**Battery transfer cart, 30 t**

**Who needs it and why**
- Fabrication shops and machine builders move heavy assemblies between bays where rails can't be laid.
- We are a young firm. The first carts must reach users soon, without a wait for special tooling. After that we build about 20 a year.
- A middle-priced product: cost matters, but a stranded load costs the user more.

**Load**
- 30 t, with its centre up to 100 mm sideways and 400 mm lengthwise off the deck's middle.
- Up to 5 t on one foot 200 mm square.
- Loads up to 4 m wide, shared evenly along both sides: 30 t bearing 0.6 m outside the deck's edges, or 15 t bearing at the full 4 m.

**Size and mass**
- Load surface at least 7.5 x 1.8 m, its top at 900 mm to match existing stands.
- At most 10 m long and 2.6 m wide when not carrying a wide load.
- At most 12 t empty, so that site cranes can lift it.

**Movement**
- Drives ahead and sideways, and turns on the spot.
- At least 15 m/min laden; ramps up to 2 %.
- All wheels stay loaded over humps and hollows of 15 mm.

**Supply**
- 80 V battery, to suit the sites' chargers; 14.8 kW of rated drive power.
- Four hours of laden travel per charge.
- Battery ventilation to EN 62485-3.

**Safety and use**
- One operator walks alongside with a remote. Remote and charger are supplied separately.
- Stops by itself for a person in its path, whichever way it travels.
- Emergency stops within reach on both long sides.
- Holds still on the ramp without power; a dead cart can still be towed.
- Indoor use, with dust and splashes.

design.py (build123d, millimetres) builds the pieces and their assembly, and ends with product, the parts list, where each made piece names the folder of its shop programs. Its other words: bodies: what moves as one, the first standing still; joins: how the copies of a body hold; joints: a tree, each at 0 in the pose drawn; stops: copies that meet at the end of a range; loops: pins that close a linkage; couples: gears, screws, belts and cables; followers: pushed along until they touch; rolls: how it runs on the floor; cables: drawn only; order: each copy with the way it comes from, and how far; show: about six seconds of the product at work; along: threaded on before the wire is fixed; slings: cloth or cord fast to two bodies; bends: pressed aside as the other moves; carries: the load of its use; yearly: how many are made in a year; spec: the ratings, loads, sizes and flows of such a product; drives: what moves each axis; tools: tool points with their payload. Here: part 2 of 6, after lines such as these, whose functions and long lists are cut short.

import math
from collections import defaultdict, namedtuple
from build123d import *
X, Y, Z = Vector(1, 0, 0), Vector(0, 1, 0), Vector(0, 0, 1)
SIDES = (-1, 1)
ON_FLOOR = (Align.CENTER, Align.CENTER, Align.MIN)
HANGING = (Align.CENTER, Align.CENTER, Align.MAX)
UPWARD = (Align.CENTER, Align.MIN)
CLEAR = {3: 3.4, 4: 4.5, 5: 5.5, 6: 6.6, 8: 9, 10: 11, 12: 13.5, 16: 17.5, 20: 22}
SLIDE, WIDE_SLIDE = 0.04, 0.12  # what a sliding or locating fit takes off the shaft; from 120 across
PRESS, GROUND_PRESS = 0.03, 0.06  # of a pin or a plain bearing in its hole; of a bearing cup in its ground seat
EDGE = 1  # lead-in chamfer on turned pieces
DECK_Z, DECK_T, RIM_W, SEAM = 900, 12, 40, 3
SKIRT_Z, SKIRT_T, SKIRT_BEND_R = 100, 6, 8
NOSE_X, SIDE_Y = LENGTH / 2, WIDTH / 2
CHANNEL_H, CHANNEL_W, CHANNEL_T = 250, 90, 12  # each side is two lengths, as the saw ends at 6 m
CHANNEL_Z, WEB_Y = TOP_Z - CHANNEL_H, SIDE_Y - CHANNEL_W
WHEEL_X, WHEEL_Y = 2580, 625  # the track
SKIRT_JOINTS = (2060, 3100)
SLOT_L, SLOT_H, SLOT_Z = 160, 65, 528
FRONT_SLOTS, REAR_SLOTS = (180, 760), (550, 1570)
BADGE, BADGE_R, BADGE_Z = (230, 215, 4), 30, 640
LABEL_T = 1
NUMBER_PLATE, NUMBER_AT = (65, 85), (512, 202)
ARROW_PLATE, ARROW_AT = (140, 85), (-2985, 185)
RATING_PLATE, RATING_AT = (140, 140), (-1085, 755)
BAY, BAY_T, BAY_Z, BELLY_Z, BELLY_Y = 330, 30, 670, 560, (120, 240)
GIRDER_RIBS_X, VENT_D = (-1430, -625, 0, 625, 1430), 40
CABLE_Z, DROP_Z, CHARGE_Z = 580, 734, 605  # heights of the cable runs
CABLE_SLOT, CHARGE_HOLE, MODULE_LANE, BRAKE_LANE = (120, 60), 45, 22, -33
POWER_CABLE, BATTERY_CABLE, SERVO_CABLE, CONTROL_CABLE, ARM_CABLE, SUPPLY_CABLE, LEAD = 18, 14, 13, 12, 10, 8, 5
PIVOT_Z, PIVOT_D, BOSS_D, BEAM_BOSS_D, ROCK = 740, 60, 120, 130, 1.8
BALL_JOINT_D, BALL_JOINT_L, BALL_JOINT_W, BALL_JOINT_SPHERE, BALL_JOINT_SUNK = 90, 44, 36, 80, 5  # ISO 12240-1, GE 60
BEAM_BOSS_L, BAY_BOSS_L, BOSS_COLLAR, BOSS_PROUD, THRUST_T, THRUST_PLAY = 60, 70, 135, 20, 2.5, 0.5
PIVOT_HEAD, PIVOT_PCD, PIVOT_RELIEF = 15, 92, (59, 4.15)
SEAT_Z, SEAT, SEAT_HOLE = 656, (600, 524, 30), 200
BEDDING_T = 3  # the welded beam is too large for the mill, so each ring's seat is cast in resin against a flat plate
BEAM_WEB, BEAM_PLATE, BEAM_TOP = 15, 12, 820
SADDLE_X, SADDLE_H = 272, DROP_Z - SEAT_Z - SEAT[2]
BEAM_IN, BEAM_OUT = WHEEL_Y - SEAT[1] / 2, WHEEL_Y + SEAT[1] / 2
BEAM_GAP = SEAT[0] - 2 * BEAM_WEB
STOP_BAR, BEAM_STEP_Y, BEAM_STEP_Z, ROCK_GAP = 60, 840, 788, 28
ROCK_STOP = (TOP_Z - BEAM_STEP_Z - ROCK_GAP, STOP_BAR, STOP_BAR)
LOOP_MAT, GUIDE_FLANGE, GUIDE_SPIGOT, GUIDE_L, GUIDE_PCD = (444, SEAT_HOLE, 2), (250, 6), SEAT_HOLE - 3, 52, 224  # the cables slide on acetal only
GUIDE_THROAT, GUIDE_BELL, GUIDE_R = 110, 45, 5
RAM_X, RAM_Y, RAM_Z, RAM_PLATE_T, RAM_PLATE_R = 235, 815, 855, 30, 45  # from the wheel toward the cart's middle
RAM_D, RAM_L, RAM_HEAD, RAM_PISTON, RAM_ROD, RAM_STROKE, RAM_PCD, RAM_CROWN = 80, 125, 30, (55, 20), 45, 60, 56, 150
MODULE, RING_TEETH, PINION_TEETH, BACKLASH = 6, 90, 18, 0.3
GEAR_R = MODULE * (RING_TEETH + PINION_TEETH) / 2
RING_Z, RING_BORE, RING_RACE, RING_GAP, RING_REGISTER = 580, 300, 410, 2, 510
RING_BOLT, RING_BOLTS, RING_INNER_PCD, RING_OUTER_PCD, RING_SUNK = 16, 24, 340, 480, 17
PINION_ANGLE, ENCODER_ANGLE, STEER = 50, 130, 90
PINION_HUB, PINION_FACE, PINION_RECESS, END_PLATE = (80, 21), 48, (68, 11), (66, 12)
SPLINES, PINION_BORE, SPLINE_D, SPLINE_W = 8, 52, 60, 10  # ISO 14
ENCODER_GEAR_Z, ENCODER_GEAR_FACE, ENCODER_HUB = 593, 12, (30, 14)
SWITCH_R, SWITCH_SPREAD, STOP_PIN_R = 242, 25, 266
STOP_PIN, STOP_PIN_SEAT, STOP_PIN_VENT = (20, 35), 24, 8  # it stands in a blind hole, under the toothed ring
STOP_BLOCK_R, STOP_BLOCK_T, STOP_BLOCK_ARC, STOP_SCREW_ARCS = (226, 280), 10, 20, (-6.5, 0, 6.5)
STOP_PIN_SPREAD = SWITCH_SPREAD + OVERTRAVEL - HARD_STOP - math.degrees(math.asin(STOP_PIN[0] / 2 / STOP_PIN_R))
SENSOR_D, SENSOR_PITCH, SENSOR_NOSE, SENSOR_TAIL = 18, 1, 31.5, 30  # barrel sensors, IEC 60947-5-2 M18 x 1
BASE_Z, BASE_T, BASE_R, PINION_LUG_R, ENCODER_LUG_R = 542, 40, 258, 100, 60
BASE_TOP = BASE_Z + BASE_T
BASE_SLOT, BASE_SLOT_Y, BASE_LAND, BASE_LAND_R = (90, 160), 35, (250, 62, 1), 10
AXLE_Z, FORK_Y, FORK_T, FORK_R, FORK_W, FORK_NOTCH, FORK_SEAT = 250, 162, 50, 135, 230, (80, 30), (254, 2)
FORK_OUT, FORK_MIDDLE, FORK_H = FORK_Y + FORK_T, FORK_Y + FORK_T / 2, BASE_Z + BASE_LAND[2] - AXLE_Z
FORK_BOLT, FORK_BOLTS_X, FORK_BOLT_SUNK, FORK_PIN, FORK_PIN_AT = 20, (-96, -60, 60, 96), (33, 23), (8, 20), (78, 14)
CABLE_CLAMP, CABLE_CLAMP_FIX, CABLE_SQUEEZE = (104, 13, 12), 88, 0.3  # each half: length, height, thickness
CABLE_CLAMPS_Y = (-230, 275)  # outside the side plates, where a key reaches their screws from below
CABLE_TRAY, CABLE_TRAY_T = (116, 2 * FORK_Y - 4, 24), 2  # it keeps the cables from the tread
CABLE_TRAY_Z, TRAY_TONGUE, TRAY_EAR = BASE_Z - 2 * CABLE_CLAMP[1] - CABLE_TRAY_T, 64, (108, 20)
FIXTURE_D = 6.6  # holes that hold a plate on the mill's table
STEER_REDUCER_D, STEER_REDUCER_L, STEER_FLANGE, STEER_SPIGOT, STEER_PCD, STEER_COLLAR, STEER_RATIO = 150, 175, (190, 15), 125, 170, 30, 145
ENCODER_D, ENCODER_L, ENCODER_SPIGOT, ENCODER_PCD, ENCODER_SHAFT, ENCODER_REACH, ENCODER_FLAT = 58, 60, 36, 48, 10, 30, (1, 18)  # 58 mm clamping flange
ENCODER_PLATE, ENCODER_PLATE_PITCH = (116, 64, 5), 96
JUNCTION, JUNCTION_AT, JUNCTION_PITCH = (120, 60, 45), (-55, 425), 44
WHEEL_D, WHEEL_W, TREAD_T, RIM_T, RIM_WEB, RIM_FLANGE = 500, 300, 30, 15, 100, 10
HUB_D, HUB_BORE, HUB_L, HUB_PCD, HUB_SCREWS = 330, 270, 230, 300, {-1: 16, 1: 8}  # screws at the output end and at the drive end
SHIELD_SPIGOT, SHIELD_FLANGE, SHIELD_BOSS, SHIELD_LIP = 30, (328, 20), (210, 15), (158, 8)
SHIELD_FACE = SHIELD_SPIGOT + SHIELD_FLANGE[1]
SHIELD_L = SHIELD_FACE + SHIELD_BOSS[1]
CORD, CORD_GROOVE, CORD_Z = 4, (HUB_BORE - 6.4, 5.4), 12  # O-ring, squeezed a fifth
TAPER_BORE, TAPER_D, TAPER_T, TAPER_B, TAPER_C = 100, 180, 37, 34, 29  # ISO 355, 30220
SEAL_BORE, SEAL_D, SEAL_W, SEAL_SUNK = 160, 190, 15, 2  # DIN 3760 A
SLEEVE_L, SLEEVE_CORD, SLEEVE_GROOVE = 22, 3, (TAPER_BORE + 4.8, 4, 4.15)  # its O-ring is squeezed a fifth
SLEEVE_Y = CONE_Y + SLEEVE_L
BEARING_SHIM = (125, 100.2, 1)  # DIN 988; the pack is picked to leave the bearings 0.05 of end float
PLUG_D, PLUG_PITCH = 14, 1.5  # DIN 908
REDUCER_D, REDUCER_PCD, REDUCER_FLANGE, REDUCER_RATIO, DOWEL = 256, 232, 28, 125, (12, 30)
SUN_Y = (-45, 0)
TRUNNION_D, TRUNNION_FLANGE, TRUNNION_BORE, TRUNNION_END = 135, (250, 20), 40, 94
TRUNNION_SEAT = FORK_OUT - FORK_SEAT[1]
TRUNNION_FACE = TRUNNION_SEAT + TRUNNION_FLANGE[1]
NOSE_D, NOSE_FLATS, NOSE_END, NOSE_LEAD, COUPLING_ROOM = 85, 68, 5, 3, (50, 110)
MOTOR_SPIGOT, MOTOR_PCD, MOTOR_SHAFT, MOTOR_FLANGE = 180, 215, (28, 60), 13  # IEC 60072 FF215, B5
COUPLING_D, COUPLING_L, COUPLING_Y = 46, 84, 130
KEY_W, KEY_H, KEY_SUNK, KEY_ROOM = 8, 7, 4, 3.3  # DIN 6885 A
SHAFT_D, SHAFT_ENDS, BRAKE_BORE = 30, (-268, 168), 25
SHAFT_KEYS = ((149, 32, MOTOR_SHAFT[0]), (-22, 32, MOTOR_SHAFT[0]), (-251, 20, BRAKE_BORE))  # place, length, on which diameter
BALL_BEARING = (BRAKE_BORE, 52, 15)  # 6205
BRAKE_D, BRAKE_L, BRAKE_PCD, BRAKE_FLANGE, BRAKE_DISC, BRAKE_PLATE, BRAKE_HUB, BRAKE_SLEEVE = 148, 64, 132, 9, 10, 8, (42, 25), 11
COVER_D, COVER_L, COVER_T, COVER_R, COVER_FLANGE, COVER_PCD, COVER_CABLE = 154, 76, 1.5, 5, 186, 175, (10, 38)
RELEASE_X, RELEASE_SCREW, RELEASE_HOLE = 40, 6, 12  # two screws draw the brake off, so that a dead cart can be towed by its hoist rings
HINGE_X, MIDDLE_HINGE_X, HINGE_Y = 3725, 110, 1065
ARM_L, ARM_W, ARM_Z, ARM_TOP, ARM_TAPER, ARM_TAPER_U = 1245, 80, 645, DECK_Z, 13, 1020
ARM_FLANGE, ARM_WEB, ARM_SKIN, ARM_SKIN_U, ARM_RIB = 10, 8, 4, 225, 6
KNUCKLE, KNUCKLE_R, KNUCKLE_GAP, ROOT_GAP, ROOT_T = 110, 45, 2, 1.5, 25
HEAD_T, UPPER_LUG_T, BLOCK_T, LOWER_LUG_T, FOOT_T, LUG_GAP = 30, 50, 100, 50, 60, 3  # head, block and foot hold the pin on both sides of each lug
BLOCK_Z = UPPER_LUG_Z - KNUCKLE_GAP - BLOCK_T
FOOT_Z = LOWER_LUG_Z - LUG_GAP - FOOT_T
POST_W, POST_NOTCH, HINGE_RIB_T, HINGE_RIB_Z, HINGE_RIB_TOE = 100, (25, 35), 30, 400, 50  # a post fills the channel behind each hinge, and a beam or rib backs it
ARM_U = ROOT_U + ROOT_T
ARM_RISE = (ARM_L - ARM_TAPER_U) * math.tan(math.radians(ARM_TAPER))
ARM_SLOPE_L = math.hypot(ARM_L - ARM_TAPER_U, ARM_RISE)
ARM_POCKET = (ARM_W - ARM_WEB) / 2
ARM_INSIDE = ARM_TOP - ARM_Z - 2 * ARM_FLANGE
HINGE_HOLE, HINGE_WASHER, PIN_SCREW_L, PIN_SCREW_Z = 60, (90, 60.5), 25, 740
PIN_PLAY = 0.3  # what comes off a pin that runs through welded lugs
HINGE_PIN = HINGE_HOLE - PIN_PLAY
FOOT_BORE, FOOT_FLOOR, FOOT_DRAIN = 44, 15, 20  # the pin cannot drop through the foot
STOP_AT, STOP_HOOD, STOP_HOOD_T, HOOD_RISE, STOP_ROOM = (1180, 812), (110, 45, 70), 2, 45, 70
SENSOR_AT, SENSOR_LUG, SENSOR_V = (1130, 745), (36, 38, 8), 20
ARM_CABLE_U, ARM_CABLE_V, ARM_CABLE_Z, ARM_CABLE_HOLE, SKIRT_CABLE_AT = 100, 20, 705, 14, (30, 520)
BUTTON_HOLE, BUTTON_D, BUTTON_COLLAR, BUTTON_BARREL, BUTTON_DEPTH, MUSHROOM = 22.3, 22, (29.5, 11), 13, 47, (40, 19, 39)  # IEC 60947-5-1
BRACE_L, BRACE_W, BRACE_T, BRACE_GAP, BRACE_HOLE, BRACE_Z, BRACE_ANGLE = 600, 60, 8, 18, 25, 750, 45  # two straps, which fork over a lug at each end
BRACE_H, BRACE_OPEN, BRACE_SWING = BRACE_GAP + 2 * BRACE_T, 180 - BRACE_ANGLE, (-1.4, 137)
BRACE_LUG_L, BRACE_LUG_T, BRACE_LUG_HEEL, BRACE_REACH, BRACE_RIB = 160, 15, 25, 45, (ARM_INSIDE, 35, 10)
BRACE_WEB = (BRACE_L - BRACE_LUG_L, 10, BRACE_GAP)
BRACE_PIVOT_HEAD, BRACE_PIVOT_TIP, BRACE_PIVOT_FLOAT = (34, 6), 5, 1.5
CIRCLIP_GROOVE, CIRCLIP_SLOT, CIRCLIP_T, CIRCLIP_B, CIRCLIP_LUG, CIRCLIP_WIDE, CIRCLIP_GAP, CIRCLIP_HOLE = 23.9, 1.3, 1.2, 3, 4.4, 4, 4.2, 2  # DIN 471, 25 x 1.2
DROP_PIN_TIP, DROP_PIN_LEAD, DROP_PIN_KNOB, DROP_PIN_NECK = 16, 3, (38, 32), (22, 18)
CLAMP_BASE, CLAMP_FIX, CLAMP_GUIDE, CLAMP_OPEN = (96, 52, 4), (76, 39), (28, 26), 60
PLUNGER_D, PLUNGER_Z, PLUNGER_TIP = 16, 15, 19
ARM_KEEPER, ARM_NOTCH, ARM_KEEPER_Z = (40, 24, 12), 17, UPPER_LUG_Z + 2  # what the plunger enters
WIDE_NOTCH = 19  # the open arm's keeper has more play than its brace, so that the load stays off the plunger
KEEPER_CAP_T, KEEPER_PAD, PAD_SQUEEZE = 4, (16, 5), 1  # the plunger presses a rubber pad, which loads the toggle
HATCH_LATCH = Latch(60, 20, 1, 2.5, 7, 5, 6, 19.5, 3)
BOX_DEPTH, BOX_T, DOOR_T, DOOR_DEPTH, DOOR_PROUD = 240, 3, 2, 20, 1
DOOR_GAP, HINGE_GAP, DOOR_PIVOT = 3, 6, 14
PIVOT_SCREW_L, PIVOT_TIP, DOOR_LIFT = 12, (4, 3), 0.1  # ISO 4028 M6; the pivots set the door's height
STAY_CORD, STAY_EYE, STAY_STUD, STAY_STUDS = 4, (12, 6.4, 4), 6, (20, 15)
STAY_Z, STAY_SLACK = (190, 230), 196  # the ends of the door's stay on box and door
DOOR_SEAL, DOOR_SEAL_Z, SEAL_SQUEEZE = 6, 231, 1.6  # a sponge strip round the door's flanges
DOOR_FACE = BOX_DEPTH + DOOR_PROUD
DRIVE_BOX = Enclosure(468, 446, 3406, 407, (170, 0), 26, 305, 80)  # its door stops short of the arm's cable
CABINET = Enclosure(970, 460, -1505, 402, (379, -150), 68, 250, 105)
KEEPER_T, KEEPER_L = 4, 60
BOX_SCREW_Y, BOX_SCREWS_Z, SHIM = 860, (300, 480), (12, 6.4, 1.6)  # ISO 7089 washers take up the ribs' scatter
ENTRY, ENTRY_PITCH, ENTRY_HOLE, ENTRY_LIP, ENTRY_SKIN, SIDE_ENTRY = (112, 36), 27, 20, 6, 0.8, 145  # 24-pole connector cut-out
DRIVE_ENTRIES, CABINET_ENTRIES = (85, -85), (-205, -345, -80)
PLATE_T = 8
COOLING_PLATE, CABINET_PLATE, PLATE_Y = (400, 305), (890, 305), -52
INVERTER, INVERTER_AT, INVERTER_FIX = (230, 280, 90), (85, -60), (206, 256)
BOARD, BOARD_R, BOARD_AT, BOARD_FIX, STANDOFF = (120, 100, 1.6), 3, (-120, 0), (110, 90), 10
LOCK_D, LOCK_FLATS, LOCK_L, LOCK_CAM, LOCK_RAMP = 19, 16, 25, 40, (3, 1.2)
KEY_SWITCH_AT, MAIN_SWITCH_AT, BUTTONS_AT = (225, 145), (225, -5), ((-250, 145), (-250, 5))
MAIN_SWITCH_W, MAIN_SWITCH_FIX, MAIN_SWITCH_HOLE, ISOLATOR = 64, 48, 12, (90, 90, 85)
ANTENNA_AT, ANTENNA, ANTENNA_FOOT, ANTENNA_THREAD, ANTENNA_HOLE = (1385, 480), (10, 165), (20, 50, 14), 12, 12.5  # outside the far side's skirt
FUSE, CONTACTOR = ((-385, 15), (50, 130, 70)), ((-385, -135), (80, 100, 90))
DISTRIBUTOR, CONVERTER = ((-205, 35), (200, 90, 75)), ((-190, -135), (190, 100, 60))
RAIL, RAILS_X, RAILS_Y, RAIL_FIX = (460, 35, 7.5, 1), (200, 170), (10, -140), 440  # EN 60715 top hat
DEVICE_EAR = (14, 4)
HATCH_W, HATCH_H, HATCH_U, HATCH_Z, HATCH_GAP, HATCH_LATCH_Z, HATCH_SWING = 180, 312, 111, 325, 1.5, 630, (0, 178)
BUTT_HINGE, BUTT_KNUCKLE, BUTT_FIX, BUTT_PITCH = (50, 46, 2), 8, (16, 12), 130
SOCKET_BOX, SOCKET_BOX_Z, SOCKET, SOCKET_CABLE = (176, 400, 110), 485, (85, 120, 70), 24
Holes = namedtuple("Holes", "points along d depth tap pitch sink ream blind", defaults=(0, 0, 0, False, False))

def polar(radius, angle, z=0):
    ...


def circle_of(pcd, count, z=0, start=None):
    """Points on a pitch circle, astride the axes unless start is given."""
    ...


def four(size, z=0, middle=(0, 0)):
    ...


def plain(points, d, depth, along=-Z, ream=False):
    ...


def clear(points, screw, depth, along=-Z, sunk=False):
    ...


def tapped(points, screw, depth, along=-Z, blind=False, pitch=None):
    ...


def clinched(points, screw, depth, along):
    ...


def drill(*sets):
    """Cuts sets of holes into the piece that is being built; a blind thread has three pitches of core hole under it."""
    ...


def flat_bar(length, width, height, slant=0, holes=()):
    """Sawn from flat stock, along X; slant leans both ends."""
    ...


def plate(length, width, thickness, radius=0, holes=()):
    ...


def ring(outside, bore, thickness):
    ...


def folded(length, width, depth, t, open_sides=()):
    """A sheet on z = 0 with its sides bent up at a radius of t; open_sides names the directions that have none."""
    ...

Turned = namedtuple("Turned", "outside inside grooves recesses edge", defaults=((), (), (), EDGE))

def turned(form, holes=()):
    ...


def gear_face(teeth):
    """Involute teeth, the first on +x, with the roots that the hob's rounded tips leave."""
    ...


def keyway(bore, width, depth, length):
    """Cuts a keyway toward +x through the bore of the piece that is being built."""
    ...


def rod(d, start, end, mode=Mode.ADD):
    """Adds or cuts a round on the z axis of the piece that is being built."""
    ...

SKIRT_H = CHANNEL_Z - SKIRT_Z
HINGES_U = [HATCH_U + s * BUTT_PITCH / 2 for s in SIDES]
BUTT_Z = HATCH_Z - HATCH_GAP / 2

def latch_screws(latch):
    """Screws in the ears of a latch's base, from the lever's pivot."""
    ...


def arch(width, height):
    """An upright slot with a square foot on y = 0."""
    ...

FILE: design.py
def middle_skirt(slots, panel=False, cable=False, antenna=False):
    """From the cart's middle toward one end."""
    with BuildPart() as skirt:
        with BuildSketch():
            with Locations((0, SKIRT_Z)):
                Rectangle(SKIRT_JOINTS[0], SKIRT_H, align=Align.MIN)
            with Locations(*[(x, SLOT_Z) for x in slots]):
                RectangleRounded(SLOT_L, SLOT_H, 25, mode=Mode.SUBTRACT)
            if panel:
                with Locations((-CABINET.x, CABINET.z + CABINET.height / 2)):
                    Rectangle(CABINET.width + SEAM, 2 * CABINET.height + SEAM, mode=Mode.SUBTRACT)
            if cable:
                with Locations((MIDDLE_HINGE_X + SKIRT_CABLE_AT[0], SKIRT_CABLE_AT[1])):
                    Circle(ARM_CABLE_HOLE / 2, mode=Mode.SUBTRACT)
            if antenna:
                with Locations(ANTENNA_AT):
                    Circle(ANTENNA_HOLE / 2, mode=Mode.SUBTRACT)
        extrude(amount=SKIRT_T)
    return skirt.part


def make_panel_skirt():
    return middle_skirt(FRONT_SLOTS, panel=True)


def make_front_skirt():
    return middle_skirt((*FRONT_SLOTS, REAR_SLOTS[1]), antenna=True)


def make_rear_skirt():
    return middle_skirt(REAR_SLOTS, cable=True)


def make_badge():
    return plate(*BADGE, BADGE_R)


def make_number_plate():
    return plate(*NUMBER_PLATE, LABEL_T, 3)


def make_arrow_plate():
    return plate(*ARROW_PLATE, LABEL_T, 3)


def make_rating_plate():
    return plate(*RATING_PLATE, LABEL_T, 3)


# ---------------------------------------------------------------- wheel beams

SEAT_HOLES = [clear(circle_of(RING_OUTER_PCD, RING_BOLTS, SEAT[2]), RING_BOLT, SEAT[2]),
              tapped([Vector(SADDLE_X, s * CABLE_CLAMP_FIX / 2, SEAT[2]) for s in SIDES], 6, 16, blind=True),
              tapped(circle_of(GUIDE_PCD, 4, SEAT[2]), 5, 15, blind=True)]
GUIDE_HOLES = [clear(circle_of(GUIDE_PCD, 4, GUIDE_FLANGE[1]), 5, GUIDE_FLANGE[1], sunk=True)]
RAM_PLATE_HOLES = [clear(circle_of(RAM_PCD, 4, RAM_PLATE_T), 8, RAM_PLATE_T, sunk=True)]
BALL_JOINT_SEAT = BALL_JOINT_SUNK + BALL_JOINT_W
BEAM_BOSS = Turned([(BEAM_BOSS_D, BEAM_BOSS_L)], [(BALL_JOINT_SPHERE + 2, BEAM_BOSS_L - BALL_JOINT_SEAT), (BALL_JOINT_D - PRESS, BALL_JOINT_SEAT)])
BAY_BOSS_X = SEAT[0] / 2 + BOSS_PROUD + THRUST_T + THRUST_PLAY
BAY_BOSS = Turned([(BOSS_D, BAY + BAY_T - BAY_BOSS_X), (BOSS_COLLAR, BAY_BOSS_X + BAY_BOSS_L - BAY - BAY_T)], [(PIVOT_D, BAY_BOSS_L)])
BAY_BOSS_HOLES = [tapped(circle_of(PIVOT_PCD, 4, BAY_BOSS_L), 10, 18, blind=True)]
PIVOT_L = BAY_BOSS_L + THRUST_T + THRUST_PLAY + BALL_JOINT_SUNK + (BALL_JOINT_W + BALL_JOINT_L) / 2 + 2
PIVOT_PIN = Turned([(BOSS_D, PIVOT_HEAD), (PIVOT_D - SLIDE, PIVOT_L)], grooves=[(PIVOT_RELIEF[0], PIVOT_HEAD, PIVOT_RELIEF[1])])
PIVOT_HOLES = [clear(circle_of(PIVOT_PCD, 4), 10, PIVOT_HEAD, Z)]


def make_ring_seat():
    with BuildPart() as seat:
        Box(*SEAT, align=ON_FLOOR)
        Hole(SEAT_HOLE / 2)
        drill(*SEAT_HOLES)
    return seat.part


def make_ring_bedding():
    with BuildPart() as resin:
        add(ring(RING_REGISTER + 10, RING_RACE, BEDDING_T))
        drill(clear(circle_of(RING_OUTER_PCD, RING_BOLTS, BEDDING_T), RING_BOLT, BEDDING_T))
    return resin.part


def make_beam_web():
    half = [(BEAM_IN, SEAT_Z), (BEAM_IN, SEAT_Z + SEAT[2]), (BEAM_OUT, SEAT_Z + SEAT[2]), (BEAM_OUT, BEAM_STEP_Z), (BEAM_STEP_Y, BEAM_STEP_Z), (BEAM_IN, BEAM_TOP)]
    with BuildPart() as web:
        with BuildSketch():
            Polygon(*half, *[(-y, z) for y, z in half[::-1]], align=None)
            with Locations((0, PIVOT_Z)):
                Circle(BEAM_BOSS_D / 2 + 0.2, mode=Mode.SUBTRACT)
            with Locations(*[(s * WHEEL_Y, DROP_Z) for s in SIDES]):
                SlotOverall(*CABLE_SLOT, mode=Mode.SUBTRACT)
        extrude(amount=BEAM_WEB)
    return web.part


def make_beam_plate():
    return plate(BEAM_GAP, 2 * BEAM_IN, BEAM_PLATE)


def make_beam_bulkhead():
    return plate(BEAM_GAP, BEAM_TOP - SEAT_Z - 2 * BEAM_PLATE, BEAM_PLATE, holes=[plain([Z * BEAM_PLATE], VENT_D, BEAM_PLATE)])


def make_beam_boss():
    return turned(BEAM_BOSS)


def make_bay_boss():
    return turned(BAY_BOSS, BAY_BOSS_HOLES)


def make_pivot_pin():
    return turned(PIVOT_PIN, PIVOT_HOLES)


def make_pivot_bearing_outer():
    """Drawn about the ball's middle."""
    with BuildPart() as race:
        Cylinder(BALL_JOINT_D / 2, BALL_JOINT_W)
        chamfer(race.edges().filter_by(GeomType.CIRCLE), EDGE)
        Sphere(BALL_JOINT_SPHERE / 2 + 0.02, mode=Mode.SUBTRACT)
    return race.part


def make_pivot_bearing_inner():
    with BuildPart() as ball:
        Sphere(BALL_JOINT_SPHERE / 2)
        Cylinder(BALL_JOINT_D / 2, BALL_JOINT_L, mode=Mode.INTERSECT)
        Hole(PIVOT_D / 2)
    return ball.part


def make_thrust_washer():
    return ring(BOSS_D, PIVOT_D + 1, THRUST_T)


def make_rock_stop():
    return flat_bar(*ROCK_STOP)


def make_ram_plate():
    """Drawn about the ram; it fills the corner between bay beam and side channel, round a rock stop."""
    corner = Vector(BAY - RAM_X, WEB_Y - RAM_Y)
    with BuildPart() as bracket:
        with BuildSketch() as outline:
            with Locations(corner):
                Rectangle(corner.X + RAM_PLATE_R, corner.Y + RAM_PLATE_R, align=Align.MAX)
                Rectangle(STOP_BAR, STOP_BAR, align=Align.MAX, mode=Mode.SUBTRACT)
            fillet(outline.vertices().sort_by_distance(-corner)[0], RAM_PLATE_R)
            with Locations(corner - Vector(STOP_BAR, STOP_BAR)):
                Circle(6, mode=Mode.SUBTRACT)  # relief for the stop's edge
        extrude(amount=RAM_PLATE_T)
        drill(*RAM_PLATE_HOLES)
    return bracket.part


def make_loop_mat():
    with BuildPart() as mat:
        add(ring(*LOOP_MAT))
        drill(clear(circle_of(GUIDE_PCD, 4), 5, LOOP_MAT[2], Z))
    return mat.part


def make_cable_guide():
    """A bell mouth that lines the ring seat's hole; its flange lies on z = 0."""
    rim, top, spigot, throat = GUIDE_FLANGE[0] / 2, GUIDE_FLANGE[1], GUIDE_SPIGOT / 2, GUIDE_THROAT / 2
    low = top - GUIDE_L
    with BuildPart() as guide:
        with BuildSketch(Plane.XZ) as wall:
            Polygon((throat, top), (throat, low), (spigot - EDGE, low), (spigot, low + EDGE), (spigot, 0), (rim, 0), (rim, top), align=None)
            for x, z, radius in ((throat, top, GUIDE_BELL), (throat, low, GUIDE_R), (rim, top, GUIDE_R)):
                fillet(wall.vertices().sort_by_distance((x, z, 0))[0], radius)
        revolve(axis=Axis.Z)
        drill(*GUIDE_HOLES)
    return guide.part


# ---------------------------------------------------------------- wheel carrier and steering

PINION_AT, ENCODER_AT = polar(GEAR_R, PINION_ANGLE), polar(GEAR_R, ENCODER_ANGLE)
STEER_SCREWS = circle_of(STEER_PCD, 6, start=0)
ENCODER_SCREWS = [ENCODER_AT + polar(s * ENCODER_PLATE_PITCH / 2, ENCODER_ANGLE + 90) for s in SIDES]
SWITCHES = [polar(SWITCH_R, PINION_ANGLE + s * SWITCH_SPREAD) for s in SIDES]
STOP_PINS = [polar(STOP_PIN_R, PINION_ANGLE + s * STOP_PIN_SPREAD) for s in SIDES]
CABLE_CLAMP_SCREWS = [Vector(s * CABLE_CLAMP_FIX / 2, y, 0) for s in SIDES for y in CABLE_CLAMPS_Y]
FORK_BOLTS = [Vector(x, s * FORK_MIDDLE, 0) for x in FORK_BOLTS_X for s in SIDES]
FORK_PINS = four((2 * FORK_PIN_AT[0], 2 * (FORK_MIDDLE + FORK_PIN_AT[1])), BASE_LAND[2])
BASE_GROOVE = BASE_TOP - RING_Z
BASE_FIXTURE = plain([*four((200, 120), BASE_T), Vector(0, ENCODER_AT.Y, BASE_T)], FIXTURE_D, BASE_T)
BASE_HOLES = [
    tapped(circle_of(RING_INNER_PCD, RING_BOLTS, BASE_T - BASE_GROOVE), RING_BOLT, BASE_T - BASE_GROOVE),
    clear([p + Z * (BASE_T - FORK_BOLT_SUNK[1]) for p in FORK_BOLTS], FORK_BOLT, BASE_T - FORK_BOLT_SUNK[1]),
    Holes(FORK_PINS, Z, FORK_PIN[0] + SLIDE / 2, FORK_PIN[1] / 2 + 2, ream=True, blind=True),
    tapped([PINION_AT + p for p in STEER_SCREWS], 10, 22, Z, blind=True),
    tapped([p + Z * BASE_T for p in ENCODER_SCREWS], 6, 14, blind=True),
    tapped([p + Z * BASE_T for p in SWITCHES], SENSOR_D, BASE_T, pitch=SENSOR_PITCH),
    plain([p + Z * BASE_T for p in STOP_PINS], STOP_PIN_VENT, BASE_T),
    Holes([p + Z * BASE_T for p in STOP_PINS], -Z, STOP_PIN[0] - PRESS, STOP_PIN_SEAT, ream=True, blind=True),
    tapped(CABLE_CLAMP_SCREWS, 6, 15, Z, blind=True)]
FORK_FIXTURE = plain([Vector(s * x, y, FORK_T) for s in SIDES for x, y in ((95, 130), (25, 225))], FIXTURE_D, FORK_T)
JUNCTION_SCREWS = [Vector(-JUNCTION_AT[0], JUNCTION_AT[1] - AXLE_Z + s * JUNCTION_PITCH / 2, FORK_T) for s in SIDES]
FORK_HOLES = [tapped(circle_of(MOTOR_PCD, 8, FORK_T - FORK_SEAT[1]), 12, 28, blind=True), tapped(JUNCTION_SCREWS, 5, 12, blind=True),
              tapped([Vector(x, FORK_H, FORK_T / 2) for x in FORK_BOLTS_X], FORK_BOLT, 35, -Y, blind=True),
              Holes([Vector(s * FORK_PIN_AT[0], FORK_H, FORK_T / 2 + FORK_PIN_AT[1]) for s in SIDES], -Y, FORK_PIN[0] - PRESS / 3, FORK_PIN[1] / 2, ream=True, blind=True)]
STOP_BLOCK_HOLES = [clear([polar(SWITCH_R, arc) for arc in STOP_SCREW_ARCS], 10, STOP_BLOCK_T, Z, sunk=True)]
PINION_L = PINION_HUB[1] + PINION_FACE
GEAR_TIP = MODULE * (PINION_TEETH + 2)

PINION = Turned([PINION_HUB, (GEAR_TIP, PINION_FACE)], [(PINION_BORE, PINION_L - PINION_RECESS[1]), PINION_RECESS])
END_PLATE_HOLES = [clear([Z * END_PLATE[1]], 12, END_PLATE[1], sunk=True)]
ENCODER_GEAR = Turned([ENCODER_HUB, (GEAR_TIP, ENCODER_GEAR_FACE)], [(ENCODER_SHAFT, ENCODER_HUB[1] + ENCODER_GEAR_FACE)], edge=0.5)
ENCODER_GEAR_HOLES = [tapped([Vector(-ENCODER_HUB[0] / 2, 0, ENCODER_HUB[1] / 2)], 5, ENCODER_HUB[0] / 2 - 3, X)]
ENCODER_PLATE_HOLES = [clear(circle_of(ENCODER_PCD, 3, ENCODER_PLATE[2], 90), 4, ENCODER_PLATE[2])]


def carrier_base_outline():
    with BuildPart() as base:
        with BuildSketch():
            lugs = [(Vector(), BASE_R), (PINION_AT, PINION_LUG_R), (ENCODER_AT, ENCODER_LUG_R)]
            with BuildLine():  # a belt round the ring's disc and the two lugs
                ways = [math.degrees(math.atan2((b - a).Y, (b - a).X) - math.acos((r - q) / (b - a).length)) for (a, r), (b, q) in zip(lugs, lugs[1:] + lugs[:1])]
                for k, (centre, r) in enumerate(lugs):
                    CenterArc(centre, r, ways[k - 1], (ways[k] - ways[k - 1]) % 360)
                    Line(centre + polar(r, ways[k]), lugs[(k + 1) % 3][0] + polar(lugs[(k + 1) % 3][1], ways[k]))
            make_face()
            with Locations(PINION_AT):
                Circle(STEER_SPIGOT / 2, mode=Mode.SUBTRACT)
            with Locations(ENCODER_AT):
                Circle(ENCODER_D / 2 + 3, mode=Mode.SUBTRACT)
            with Locations((0, BASE_SLOT_Y)):
                SlotOverall(*BASE_SLOT[::-1], rotation=90, mode=Mode.SUBTRACT)
        extrude(amount=BASE_T)
    return base.part


def make_carrier_base():
    with BuildPart() as base:
        add(carrier_base_outline())
        with BuildSketch(Plane.XY.offset(BASE_T)):
            Circle(RING_RACE / 2 - RING_GAP)
            Circle(RING_BORE / 2 - 3, mode=Mode.SUBTRACT)
        extrude(amount=-BASE_GROOVE, mode=Mode.SUBTRACT)
        with BuildSketch():
            with GridLocations(0, 2 * FORK_MIDDLE, 1, 2):
                RectangleRounded(*BASE_LAND[:2], BASE_LAND_R)
        extrude(amount=BASE_LAND[2], mode=Mode.SUBTRACT)
        with Locations(*FORK_BOLTS):
            rod(FORK_BOLT_SUNK[0], BASE_T - FORK_BOLT_SUNK[1], BASE_T, Mode.SUBTRACT)
        drill(BASE_FIXTURE, *BASE_HOLES)
    return base.part


def carrier_side_outline(high):
    with BuildPart() as side:
        with BuildSketch() as outline:
            Circle(FORK_R)
            Rectangle(FORK_W, high, align=UPWARD)
            fillet(outline.vertices().filter_by_position(Axis.Y, 1, FORK_R), FORK_R)
            Circle(TRUNNION_D / 2, mode=Mode.SUBTRACT)
            with Locations((0, FORK_H)):
                RectangleRounded(FORK_NOTCH[0], 2 * FORK_NOTCH[1], 8, mode=Mode.SUBTRACT)  # way for the cables
        extrude(amount=FORK_T)
    return side.part


def make_carrier_side():
    """Drawn about the axle, with its inner face on z = 0."""
    with BuildPart() as side:
        add(carrier_side_outline(FORK_H))
        rod(FORK_SEAT[0], FORK_T - FORK_SEAT[1], FORK_T, Mode.SUBTRACT)
        drill(FORK_FIXTURE, *FORK_HOLES)
    return side.part


def clamp_holes(high):
    return [clear([Vector(s * CABLE_CLAMP_FIX / 2, high, CABLE_CLAMP[2] / 2) for s in SIDES], 6, high, -Y)]


def clamp_half(high):
    """Two halves meet on y = 0; their notches are shallower than half a cable."""
    with BuildPart() as half:
        with BuildSketch():
            Rectangle(CABLE_CLAMP[0], high, align=UPWARD)
            for x, d in ((BRAKE_LANE, LEAD), (-MODULE_LANE, CONTROL_CABLE), (0, POWER_CABLE), (MODULE_LANE, SERVO_CABLE)):
                with Locations((x, -CABLE_SQUEEZE)):
                    Circle(d / 2, mode=Mode.SUBTRACT)
        extrude(amount=CABLE_CLAMP[2])
        drill(*clamp_holes(high))
    return half.part


def make_cable_clamp():
    return clamp_half(CABLE_CLAMP[1])


def make_cable_saddle():
    return clamp_half(SADDLE_H)


def make_cable_tray():
    """Its tongues run through the side plates' notches to an ear under each clamp."""
    with BuildPart() as tray:
        add(folded(*CABLE_TRAY, CABLE_TRAY_T, (Y, -Y)))
        with BuildSketch():
            with Locations((0, CABLE_CLAMPS_Y[0])):
                Rectangle(TRAY_TONGUE, CABLE_CLAMPS_Y[1] - CABLE_CLAMPS_Y[0], align=UPWARD)
            with Locations(*[(0, y) for y in CABLE_CLAMPS_Y]):
                RectangleRounded(*TRAY_EAR, 4)
        extrude(amount=CABLE_TRAY_T)
        drill(clear(CABLE_CLAMP_SCREWS, 6, CABLE_TRAY_T, Z))
    return tray.part


def make_stop_block():
    with BuildPart() as block:
        with BuildSketch():
            with BuildLine():
                arcs = [CenterArc((0, 0), r, -STOP_BLOCK_ARC / 2, STOP_BLOCK_ARC) for r in STOP_BLOCK_R]
                for end in (0, 1):
                    Line(arcs[0] @ end, arcs[1] @ end)
            make_face()
        extrude(amount=STOP_BLOCK_T, dir=Z)
        drill(*STOP_BLOCK_HOLES)
    return block.part


def gear(form, start, face, holes=()):
    with BuildPart() as wheel:
        add(turned(form))
        with BuildSketch(Plane.XY.offset(start)):
            Circle(GEAR_TIP)
            add(gear_face(PINION_TEETH), mode=Mode.SUBTRACT)
        extrude(amount=face, mode=Mode.SUBTRACT)
        drill(*holes)
    return wheel.part


def make_pinion():
    with BuildPart() as pinion:
        add(gear(PINION, PINION_HUB[1], PINION_FACE))
        with BuildSketch():
            with PolarLocations(0, SPLINES // 2, angular_range=180):
                Rectangle(SPLINE_D, SPLINE_W)
        extrude(amount=PINION_L, mode=Mode.SUBTRACT)
    return pinion.part


def make_pinion_end_plate():
    with BuildPart() as disc:
        rod(END_PLATE[0], 0, END_PLATE[1])
        drill(*END_PLATE_HOLES)
    return disc.part


def make_encoder_gear():
    return gear(ENCODER_GEAR, ENCODER_HUB[1], ENCODER_GEAR_FACE, ENCODER_GEAR_HOLES)


def make_encoder_plate():
    with BuildPart() as bracket:
        with BuildSketch():
            SlotOverall(*ENCODER_PLATE[:2])
            Circle(ENCODER_SPIGOT / 2 + 0.15, mode=Mode.SUBTRACT)
            with GridLocations(ENCODER_PLATE_PITCH, 0, 2, 1):
                Circle(CLEAR[6] / 2, mode=Mode.SUBTRACT)
        extrude(amount=ENCODER_PLATE[2])
        drill(*ENCODER_PLATE_HOLES)
    return bracket.part


# ---------------------------------------------------------------- wheel hub and traction drive

HUB_SEAT = SHIELD_SPIGOT + 5
HUB = Turned([(HUB_D - 2 * WIDE_SLIDE, HUB_L - RIM_FLANGE)], [(HUB_BORE, HUB_SEAT - RIM_FLANGE), (HUB_BORE - 5, HUB_L - 2 * HUB_SEAT), (HUB_BORE, HUB_SEAT)], edge=2)
HUB_HOLES = [tapped(circle_of(HUB_PCD, HUB_SCREWS[end], z), 12, 24, -Z * end, blind=True) for end, z in zip(SIDES, (0, HUB_L - RIM_FLANGE))]
SEAL_SEAT = SEAL_W + SEAL_SUNK
SHIELD = Turned([(HUB_BORE - WIDE_SLIDE, SHIELD_SPIGOT), SHIELD_FLANGE, SHIELD_BOSS], [SHIELD_LIP, (TAPER_D - GROUND_PRESS, SHIELD_L - SHIELD_LIP[1] - SEAL_SEAT), (SEAL_D, SEAL_SEAT)],
                [(CORD_GROOVE[0], CORD_Z - CORD_GROOVE[1] / 2, CORD_GROOVE[1])])
SHIELD_SCREWS = {end: clear(circle_of(HUB_PCD, count, SHIELD_FACE), 12, SHIELD_FLANGE[1]) for end, count in HUB_SCREWS.items()}
PLUGS, DOWEL_AT = circle_of(REDUCER_PCD, 2, SHIELD_FACE, 90), Y * REDUCER_PCD / 2
DRIVE_SHIELD_HOLES = [SHIELD_SCREWS[1], tapped(PLUGS, PLUG_D, SHIELD_FACE, pitch=PLUG_PITCH)]
OUTPUT_SHIELD_HOLES = [SHIELD_SCREWS[-1], clear(circle_of(REDUCER_PCD, 8, SHIELD_FACE), 12, SHIELD_FACE), plain([DOWEL_AT + Z * SHIELD_FACE], DOWEL[0], SHIELD_FACE, ream=True)]
SLEEVE = Turned([(SEAL_BORE, SLEEVE_L)], [(TAPER_BORE + 0.05, SLEEVE_L)], recesses=[SLEEVE_GROOVE])
SPIGOT_DEPTH = 5
DRIVE_TRUNNION_L = TRUNNION_FACE - NOSE_END
FLATS_L = TRUNNION_END - NOSE_END - 10
DRIVE_TRUNNION = Turned([TRUNNION_FLANGE, (TRUNNION_D - WIDE_SLIDE, TRUNNION_SEAT - SLEEVE_Y), (TAPER_BORE - SLIDE / 2, SLEEVE_Y - TRUNNION_END), (NOSE_D - SLIDE, TRUNNION_END - NOSE_END)],
                        [(MOTOR_SPIGOT, SPIGOT_DEPTH), COUPLING_ROOM, (TRUNNION_BORE, DRIVE_TRUNNION_L - SPIGOT_DEPTH - COUPLING_ROOM[1])])
TRUNNION_SCREWS = clear(circle_of(MOTOR_PCD, 8), 12, TRUNNION_FLANGE[1], Z, sunk=True)
TRUNNION_FIXTURE = plain(circle_of(MOTOR_PCD, 4, 0, 0), FIXTURE_D, TRUNNION_FLANGE[1], Z)
DRIVE_TRUNNION_HOLES = [TRUNNION_SCREWS, tapped(circle_of(MOTOR_PCD, 4), 12, TRUNNION_FLANGE[1], Z)]
IDLE_TRUNNION_L, IDLE_SHOULDER = TRUNNION_FACE - TRUNNION_END, SLEEVE_Y + BEARING_SHIM[2]
IDLE_TRUNNION = Turned([TRUNNION_FLANGE, (TRUNNION_D - WIDE_SLIDE, TRUNNION_SEAT - IDLE_SHOULDER), (TAPER_BORE - SLIDE / 2, IDLE_SHOULDER - TRUNNION_END)],
                       [BALL_BEARING[1:], (TRUNNION_BORE + 5, IDLE_TRUNNION_L - BALL_BEARING[2])])
IDLE_TRUNNION_HOLES = [TRUNNION_SCREWS, tapped(circle_of(BRAKE_PCD, 3, 0, 210), 6, 14, Z, blind=True), tapped(circle_of(COVER_PCD, 4), 4, 9, Z, blind=True)]
BEARING_Y = BALL_BEARING[2] - TRUNNION_FACE
SUN_SHAFT = Turned([(BRAKE_BORE + 0.01, BEARING_Y - SHAFT_ENDS[0]), (SHAFT_D, SUN_Y[0] - BEARING_Y), (MOTOR_SHAFT[0] - SLIDE / 2, SHAFT_ENDS[1] - SUN_Y[0])], edge=0.5)
COUPLING = Turned([(COUPLING_D, COUPLING_L)], [(MOTOR_SHAFT[0], COUPLING_L)], edge=0.5)
COUPLING_HOLES = [tapped([Vector(-COUPLING_D / 2, 0, COUPLING_L - 20)], 6, COUPLING_D / 2 - 10, X)]
BRAKE_COVER_HOLES = [clear(circle_of(COVER_PCD, 4, COVER_L), 4, COVER_T), plain([Vector(0, -COVER_D / 2 - COVER_T, COVER_L - COVER_CABLE[1])], COVER_CABLE[0], 3 * COVER_T, Y),
                     plain([X * s * RELEASE_X for s in SIDES], RELEASE_HOLE, COVER_T, Z)]


def make_wheel_hub():
    return turned(HUB, HUB_HOLES)


def make_drive_shield():
    return turned(SHIELD, DRIVE_SHIELD_HOLES)


def make_output_shield():
    return turned(SHIELD, OUTPUT_SHIELD_HOLES)


def make_seal_sleeve():
    return turned(SLEEVE)


def make_drive_trunnion():
    """The two flats on its nose hold the reducer's ring gear still."""
    with BuildPart() as trunnion:
        add(turned(DRIVE_TRUNNION, [TRUNNION_FIXTURE, *DRIVE_TRUNNION_HOLES]))
        with Locations(*[(s * (NOSE_FLATS + NOSE_D) / 2, 0, DRIVE_TRUNNION_L) for s in SIDES]):
            Box(NOSE_D, NOSE_D, FLATS_L, align=HANGING, mode=Mode.SUBTRACT)
    return trunnion.part


def make_idle_trunnion():
    return turned(IDLE_TRUNNION, IDLE_TRUNNION_HOLES)


def make_sun_shaft():
    with BuildPart() as shaft:
        add(turned(SUN_SHAFT))
        for y, length, d in SHAFT_KEYS:
            with BuildSketch(Plane.YZ.offset(d / 2 - KEY_SUNK)):
                with Locations((0, y - SHAFT_ENDS[0])):
                    SlotOverall(length, KEY_W, rotation=90)
            extrude(amount=KEY_H, mode=Mode.SUBTRACT)
    return shaft.part


def make_coupling():
    with BuildPart() as sleeve:
        add(turned(COUPLING, COUPLING_HOLES))
        keyway(MOTOR_SHAFT[0], KEY_W, KEY_ROOM, COUPLING_L)
    return sleeve.part


def make_brake_cover():
    """A spun cup, its closed end on z = 0."""
    r, t = COVER_D / 2, COVER_T
    with BuildPart() as cover:
        with BuildSketch(Plane.XZ) as wall:
            Polygon((0, 0), (r + t, 0), (r + t, COVER_L - t), (COVER_FLANGE / 2, COVER_L - t), (COVER_FLANGE / 2, COVER_L), (r, COVER_L), (r, t), (0, t), align=None)
            for x, z, radius in ((r + t, 0, COVER_R + t), (r, t, COVER_R), (r + t, COVER_L - t, 2 * t), (r, COVER_L, 3 * t)):
                fillet(wall.vertices().sort_by_distance((x, z, 0))[0], radius)
        revolve(axis=Axis.Z)
        drill(*BRAKE_COVER_HOLES)
    return cover.part


# ---------------------------------------------------------------- outriggers

BLOCK_V, POST_DEPTH = HINGE_Y - SIDE_Y, CHANNEL_W - CHANNEL_T
CLAMP_SCREWS = clear(four(CLAMP_FIX, CLAMP_BASE[2], (-CLAMP_BASE[0] / 2, 0)), 6, CLAMP_BASE[2])
HEAD_HOLES = [plain([Z * HEAD_T], HINGE_HOLE, HEAD_T)]
UPPER_LUG_HOLES = [plain([Z * UPPER_LUG_T], HINGE_HOLE, UPPER_LUG_T)]
LOWER_LUG_HOLES = [plain([Z * LOWER_LUG_T], HINGE_HOLE, LOWER_LUG_T)]
FOOT_HOLES = [plain([Z * FOOT_T], FOOT_DRAIN, FOOT_T), Holes([Z * FOOT_T], -Z, HINGE_HOLE, FOOT_BORE, blind=True)]
HINGE_PIN_FORM = Turned([(HINGE_PIN, ARM_TOP - FOOT_Z - FOOT_FLOOR)], edge=2)
ARM_BOTTOM_L = ARM_TAPER_U - ARM_U
ARM_BOTTOM_HOLES = [plain([Vector(ARM_CABLE_U - ARM_U - ARM_BOTTOM_L / 2, s * ARM_CABLE_V, ARM_FLANGE / 2) for s in SIDES], ARM_CABLE_HOLE, ARM_FLANGE)]  # cable, drain
SENSOR_LUG_HOLES = [tapped([Vector(0, SENSOR_V, SENSOR_LUG[2])], SENSOR_D, SENSOR_LUG[2], pitch=SENSOR_PITCH)]
ARM_TIP_L = ARM_TOP - ARM_Z - ARM_RISE
SENSOR_CABLE_U = SENSOR_AT[0] - 80
BRACE_HOLES = [plain([Vector(x, 0, BRACE_T) for x in (0, BRACE_L)], BRACE_HOLE, BRACE_T)]
BRACE_LUG_HOLES = [plain([Z * BRACE_LUG_T], BRACE_HOLE, BRACE_LUG_T)]
BRACE_PIVOT_L = BRACE_PIVOT_TIP + CIRCLIP_SLOT + BRACE_PIVOT_FLOAT + BRACE_H
BRACE_PIVOT = Turned([(BRACE_HOLE - PIN_PLAY, BRACE_PIVOT_L), BRACE_PIVOT_HEAD], grooves=[(CIRCLIP_GROOVE, BRACE_PIVOT_TIP, CIRCLIP_SLOT)])
DROP_PIN_L = DROP_PIN_TIP + BRACE_H
DROP_PIN = Turned([(BRACE_HOLE - PIN_PLAY, DROP_PIN_L), DROP_PIN_KNOB], edge=DROP_PIN_LEAD,
                  grooves=[(DROP_PIN_NECK[0], DROP_PIN_L + (DROP_PIN_KNOB[1] - DROP_PIN_NECK[1]) / 2, DROP_PIN_NECK[1])])


def block_holes(hand):
    return [plain([Z * BLOCK_T], HINGE_HOLE, BLOCK_T),
            tapped([Vector(-KNUCKLE / 2, p.Y, BLOCK_T + p.X) for p in CLAMP_SCREWS.points], 6, 11, X, blind=True),
            tapped([Vector(0, hand * KNUCKLE / 2, PIN_SCREW_Z - BLOCK_Z)], 12, (KNUCKLE - HINGE_HOLE) / 2 + 3, -Y * hand)]


def hinge_block(hand):
    """Its square faces stop the arm's root at both ends of the swing."""
    with BuildPart() as block:
        with BuildSketch() as outline:
            with Locations((0, hand * (KNUCKLE / 2 - BLOCK_V) / 2)):
                Rectangle(KNUCKLE, KNUCKLE / 2 + BLOCK_V)
            fillet(outline.vertices().sort_by_distance((KNUCKLE, hand * KNUCKLE, 0))[0], KNUCKLE / 2)
        extrude(amount=BLOCK_T)
        drill(*block_holes(hand))
    return block.part


def make_left_hinge_block():
    return hinge_block(1)


def make_right_hinge_block():
    return hinge_block(-1)


def lug(thickness, holes):
    """Round toward -x, square where it is welded on."""
    with BuildPart() as piece:
        with BuildSketch() as outline:
            with Locations((ROOT_GAP / 2, 0)):
                Rectangle(KNUCKLE + ROOT_GAP, KNUCKLE)
            fillet(outline.vertices().group_by(Axis.X)[0], KNUCKLE_R)
        extrude(amount=thickness)
        drill(*holes)
    return piece.part


def make_upper_lug():
    return lug(UPPER_LUG_T, UPPER_LUG_HOLES)


def make_lower_lug():
    return lug(LOWER_LUG_T, LOWER_LUG_HOLES)


def fixed_lug(thickness, holes):
    """The arm's root swings round its half circle."""
    with BuildPart() as piece:
        with BuildSketch():
            Circle(KNUCKLE / 2)
            Rectangle(BLOCK_V, KNUCKLE, align=(Align.MIN, Align.CENTER))
        extrude(amount=thickness)
        drill(*holes)
    return piece.part


def make_hinge_head():
    return fixed_lug(HEAD_T, HEAD_HOLES)


def make_hinge_foot():
    return fixed_lug(FOOT_T, FOOT_HOLES)


def make_hinge_post():
    """Drawn from the channel's web, with y as the height above the floor; a keeper of the open arm lies in its notch."""
    with BuildPart() as post:
        with BuildSketch():
            with Locations((0, CHANNEL_Z + CHANNEL_T)):
                Rectangle(POST_DEPTH, CHANNEL_H - 2 * CHANNEL_T, align=Align.MIN)
            with Locations((POST_DEPTH, BLOCK_Z + BLOCK_T)):
                RectangleRounded(2 * POST_NOTCH[0], POST_NOTCH[1], 8, align=UPWARD, mode=Mode.SUBTRACT)
        extrude(amount=POST_W)
    return post.part


def arm_keeper(notch):
    """Its notch takes the clamp's plunger."""
    with BuildPart() as keeper:
        with BuildSketch():
            Rectangle(*ARM_KEEPER[:2], align=UPWARD)
            with Locations((0, PLUNGER_Z + ARM_KEEPER[1] / 2)):
                SlotCenterToCenter(ARM_KEEPER[1], notch, rotation=90, mode=Mode.SUBTRACT)
        extrude(amount=ARM_KEEPER[2])
    return keeper.part


def make_arm_keeper():
    return arm_keeper(ARM_NOTCH)


def make_wide_arm_keeper():
    return arm_keeper(WIDE_NOTCH)


def make_keeper_cap():
    with BuildPart() as cap:
        with BuildSketch() as outline:
            Rectangle(*ARM_KEEPER[:2], align=UPWARD)
            fillet(outline.vertices().group_by(Axis.Y)[-1], 8)
        extrude(amount=KEEPER_CAP_T)
    return cap.part


def make_keeper_pad():
    with BuildPart() as pad:
        rod(KEEPER_PAD[0], -KEEPER_PAD[1], 0)
        fillet(pad.edges().group_by(Axis.Z)[0], 1)
    return pad.part


def make_hinge_pin():
    return turned(HINGE_PIN_FORM)


def make_hinge_washer():
    return ring(*HINGE_WASHER, KNUCKLE_GAP)


def make_arm_root():
    return flat_bar(ARM_TOP - ARM_Z, KNUCKLE, ROOT_T)


def make_arm_top():
    return flat_bar(ARM_L - ARM_U, ARM_W, ARM_FLANGE)


def make_arm_bottom():
    return flat_bar(ARM_BOTTOM_L, ARM_W, ARM_FLANGE, holes=ARM_BOTTOM_HOLES)


def make_arm_slope():
    return flat_bar(ARM_SLOPE_L, ARM_W, ARM_FLANGE, ARM_TAPER)


def make_arm_tip():
    return flat_bar(ARM_TIP_L, ARM_W, ARM_RIB)


def arm_side(start, thickness, openings):
    low, high = ARM_Z + ARM_FLANGE, ARM_TOP - ARM_FLANGE
    with BuildPart() as side:
        with BuildSketch():
            Polygon((start, low), (ARM_TAPER_U, low), (ARM_L, low + ARM_RISE), (ARM_L, high), (start, high), align=None)
            for place, d in openings:
                with Locations(place):
                    Circle(d / 2, mode=Mode.SUBTRACT)
        extrude(amount=thickness)
    return side.part


def make_arm_web():
    return arm_side(ARM_U, ARM_WEB, [(STOP_AT, STOP_ROOM)])


def make_arm_skin():
    return arm_side(ARM_SKIN_U, ARM_SKIN, [(STOP_AT, BUTTON_HOLE), ((SENSOR_CABLE_U, SENSOR_AT[1]), ARM_CABLE_HOLE)])


def make_arm_bulkhead():
    cable = Vector(ARM_CABLE_V - ARM_WEB / 2 - ARM_POCKET / 2, ARM_CABLE_Z - (ARM_Z + ARM_TOP) / 2, ARM_RIB)
    return plate(ARM_POCKET, ARM_INSIDE, ARM_RIB, holes=[plain([cable], ARM_CABLE_HOLE, ARM_RIB)])


def make_arm_rib():
    return plate(ARM_SKIN_U - ARM_RIB - ARM_U, ARM_POCKET, ARM_RIB)


def make_brace_lug():
    """Drawn about its hole, and welded on along its edge at -x."""
    heel = Vector(BRACE_LUG_HEEL - BRACE_REACH, BRACE_LUG_L / 2)
    tangent = polar(BRACE_W / 2, math.degrees(math.atan2(heel.Y, heel.X) - math.acos(BRACE_W / 2 / heel.length)))
    with BuildPart() as piece:
        with BuildSketch():
            with BuildLine():
                for s in SIDES:
                    Polyline((-BRACE_REACH, s * heel.Y), (heel.X, s * heel.Y), (tangent.X, s * tangent.Y))
                Line((-BRACE_REACH, -heel.Y), (-BRACE_REACH, heel.Y))
                ThreePointArc((tangent.X, -tangent.Y), (BRACE_W / 2, 0), tangent)
            make_face()
        extrude(amount=BRACE_LUG_T)
        drill(*BRACE_LUG_HOLES)
    return piece.part


def make_brace_rib():
    return flat_bar(*BRACE_RIB)


def make_brace_strap():
    with BuildPart() as strap:
        with BuildSketch():
            SlotCenterPoint((BRACE_L / 2, 0), (BRACE_L, 0), BRACE_W)
        extrude(amount=BRACE_T)
        drill(*BRACE_HOLES)
    return strap.part


def make_brace_web():
    return flat_bar(*BRACE_WEB)


def make_brace_pivot():
    return turned(BRACE_PIVOT)


def make_drop_pin():
    return turned(DROP_PIN)


def make_stop_hood():
    """Its roof lies on z = 0, and its cheeks slope back to the arm at -y."""
    width, reach, drop = STOP_HOOD
    with BuildPart() as hood:
        add(folded(width, reach, drop, STOP_HOOD_T, (Y, -Y)))
        with BuildSketch(Plane.YZ):
            Polygon((reach / 2, 16), (reach / 2, drop), (12 - reach / 2, drop), align=None)
        extrude(amount=width, both=True, mode=Mode.SUBTRACT)
    return hood.part


def make_sensor_lug():
    with BuildPart() as piece:
        extrude(arch(*SENSOR_LUG[:2]), SENSOR_LUG[2])
        drill(*SENSOR_LUG_HOLES)
    return piece.part


# ---------------------------------------------------------------- enclosures, drawn with the lock toward +x

def door_size(box):
    return box.width - 2 * BOX_T - DOOR_GAP - HINGE_GAP, box.height - 2 * BOX_T - 2 * DOOR_GAP


def pivot_x(box):
    return BOX_T + HINGE_GAP + DOOR_PIVOT - box.width / 2


def plate_screws(size, z):
    return four((size[0] - 24, size[1] - 24), z, (0, PLATE_Y))

def box_holes(box, hand=1):
    """In the back, the two sides, floor and roof for the pivots, and the floor for the stay."""
    cabinet = box == CABINET
    back = clinched([Vector(hand * p.X, p.Y, p.Z) for p in (plate_screws(CABINET_PLATE, 0) if cabinet else COOLING_SCREWS + INVERTER_SCREWS)], 6, BOX_T, Z)
    sides = [clinched([Vector(s * box.width / 2, z - box.z, BOX_SCREW_Y - SIDE_Y + BOX_DEPTH) for z in BOX_SCREWS_Z], 6, BOX_T, -X * s) for s in SIDES]
    pivots = [clinched([Vector(hand * pivot_x(box), s * box.height / 2, DOOR_FACE - DOOR_PIVOT)], 6, BOX_T, -Y * s) for s in SIDES]
    stay = plain([Vector(hand * (pivot_x(box) + box.stay), -box.height / 2, STAY_Z[0])], STAY_STUD, BOX_T, Y)
    return [back, *sides, *pivots, stay]


def door_holes(box, hand=1):
    """The door's face lies on z = 0, so its x runs against the box's. A drive box's door serves either way up."""
    pivots = [plain([Vector(-hand * pivot_x(box), s * door_size(box)[1] / 2, DOOR_PIVOT)], PIVOT_TIP[0] + 0.3, DOOR_T, -Y * s) for s in SIDES]
    stays = [plain([Vector(-hand * (pivot_x(box) + box.stay), s * door_size(box)[1] / 2, DOOR_FACE - STAY_Z[1])], STAY_STUD, DOOR_T, -Y * s) for s in SIDES]
    return pivots + stays[:1 if box == CABINET else 2]


def ears(device):
    """The two screws of a device on the cabinet's plate."""
    (x, y), size = device
    return [Vector(x + s * (size[0] + DEVICE_EAR[0]) / 2, y, 0) for s in SIDES]


INVERTER_SCREWS = four(INVERTER_FIX, 0, INVERTER_AT)
COOLING_SCREWS = plate_screws(COOLING_PLATE, 0)[:2]
COOLING_HOLES = [clear(COOLING_SCREWS + INVERTER_SCREWS, 6, PLATE_T, Z), tapped(four(BOARD_FIX, 0, BOARD_AT), 3, PLATE_T, Z)]
RAIL_SCREWS = [Vector(x + s * RAIL_FIX / 2, y, 0) for x, y in zip(RAILS_X, RAILS_Y) for s in SIDES]
CABINET_PLATE_HOLES = [clear(plate_screws(CABINET_PLATE, 0), 6, PLATE_T, Z),
                       tapped([p for device in (FUSE, CONTACTOR, DISTRIBUTOR, CONVERTER) for p in ears(device)] + RAIL_SCREWS, 4, PLATE_T, Z)]


def enclosure(box, hand, back_entries, entry_sides):
    # The corner seams and bend reliefs of boxes and doors are welded shut; those welds are left out
    with BuildPart() as shell:
        add(folded(box.width, box.height, BOX_DEPTH, BOX_T))
        with Locations(*[(hand * x, CABLE_Z - box.z, 0) for x in back_entries]):
            Box(*ENTRY, 3 * BOX_T, mode=Mode.SUBTRACT)
        with Locations(*[(hand * s * box.width / 2, CABLE_Z - box.z, SIDE_ENTRY) for s in entry_sides]):
            Box(3 * BOX_T, *ENTRY[::-1], mode=Mode.SUBTRACT)
        drill(*box_holes(box, hand))
    return shell.part


def door(box, hand=1, openings=()):
    with BuildPart() as pan:
        with Locations((-hand * (HINGE_GAP - DOOR_GAP) / 2, 0, 0)):
            add(folded(*door_size(box), DOOR_DEPTH, DOOR_T))
        with BuildSketch():
            with Locations((-hand * box.lock[0], box.lock[1])):
                Circle(LOCK_D / 2 + 0.1)
                Rectangle(2 * LOCK_D, LOCK_FLATS + 0.2, mode=Mode.INTERSECT)
            for (x, y), d in openings:
                with Locations((-hand * x, y)):
                    Circle(d / 2)
        extrude(amount=DOOR_T, mode=Mode.SUBTRACT)
        drill(*door_holes(box, hand))
    return pan.part


def door_seal(box):
    """It fills the gap round the door, and the box's walls squeeze it."""
    with BuildPart() as seal:
        with BuildSketch():
            RectangleRounded(*[size - 2 * BOX_T + 2 * SEAL_SQUEEZE for size in box[:2]], 1)
            with Locations(((HINGE_GAP - DOOR_GAP) / 2, 0)):
                Rectangle(*door_size(box), mode=Mode.SUBTRACT)
        extrude(amount=DOOR_SEAL)
    return seal.part


def make_right_drive_box():
    return enclosure(DRIVE_BOX, 1, DRIVE_ENTRIES, [1])


def make_left_drive_box():
    return enclosure(DRIVE_BOX, -1, DRIVE_ENTRIES, [1])


def make_cabinet():
    return enclosure(CABINET, -1, CABINET_ENTRIES, SIDES)


def make_drive_door():
    return door(DRIVE_BOX)


def make_panel_door():
    switch = [((p.X, p.Y), CLEAR[4]) for p in four((MAIN_SWITCH_FIX,) * 2, 0, MAIN_SWITCH_AT)] + [(MAIN_SWITCH_AT, MAIN_SWITCH_HOLE)]
    return door(CABINET, -1, switch + [(place, BUTTON_HOLE) for place in (KEY_SWITCH_AT, *BUTTONS_AT)])


def make_door_keeper():
    return plate(DRIVE_BOX.keeper, KEEPER_L, KEEPER_T)


def make_panel_keeper():
    return plate(CABINET.keeper, KEEPER_L, KEEPER_T)


def mounting_plate(size, holes):
    with BuildPart() as piece:
        with BuildSketch():
            with Locations((0, PLATE_Y)):
                RectangleRounded(*size, 6)
        extrude(amount=PLATE_T)
        drill(*holes)
    return piece.part


def make_cooling_plate():
    return mounting_plate(COOLING_PLATE, COOLING_HOLES)


def make_cabinet_plate():
    return mounting_plate(CABINET_PLATE, CABINET_PLATE_HOLES)


def make_interface_board():
    return plate(*BOARD, BOARD_R, [plain(four(BOARD_FIX, BOARD[2]), 3.2, BOARD[2])])


# ---------------------------------------------------------------- hatch and scanner guards

HATCH_HOLES = [tapped([Vector(u - HATCH_U + s * BUTT_FIX[1], BUTT_Z + BUTT_FIX[0] - HATCH_Z, SKIRT_T) for u in HINGES_U for s in SIDES], 4, SKIRT_T),
               tapped([Vector(p.Y, HATCH_LATCH_Z - HATCH_Z + p.X, SKIRT_T) for p in latch_screws(HATCH_LATCH)], 3, SKIRT_T)]
SOCKET_BOX_HOLES = [clinched(ears(((0, 0), SOCKET)), 4, BOX_T, Z)]
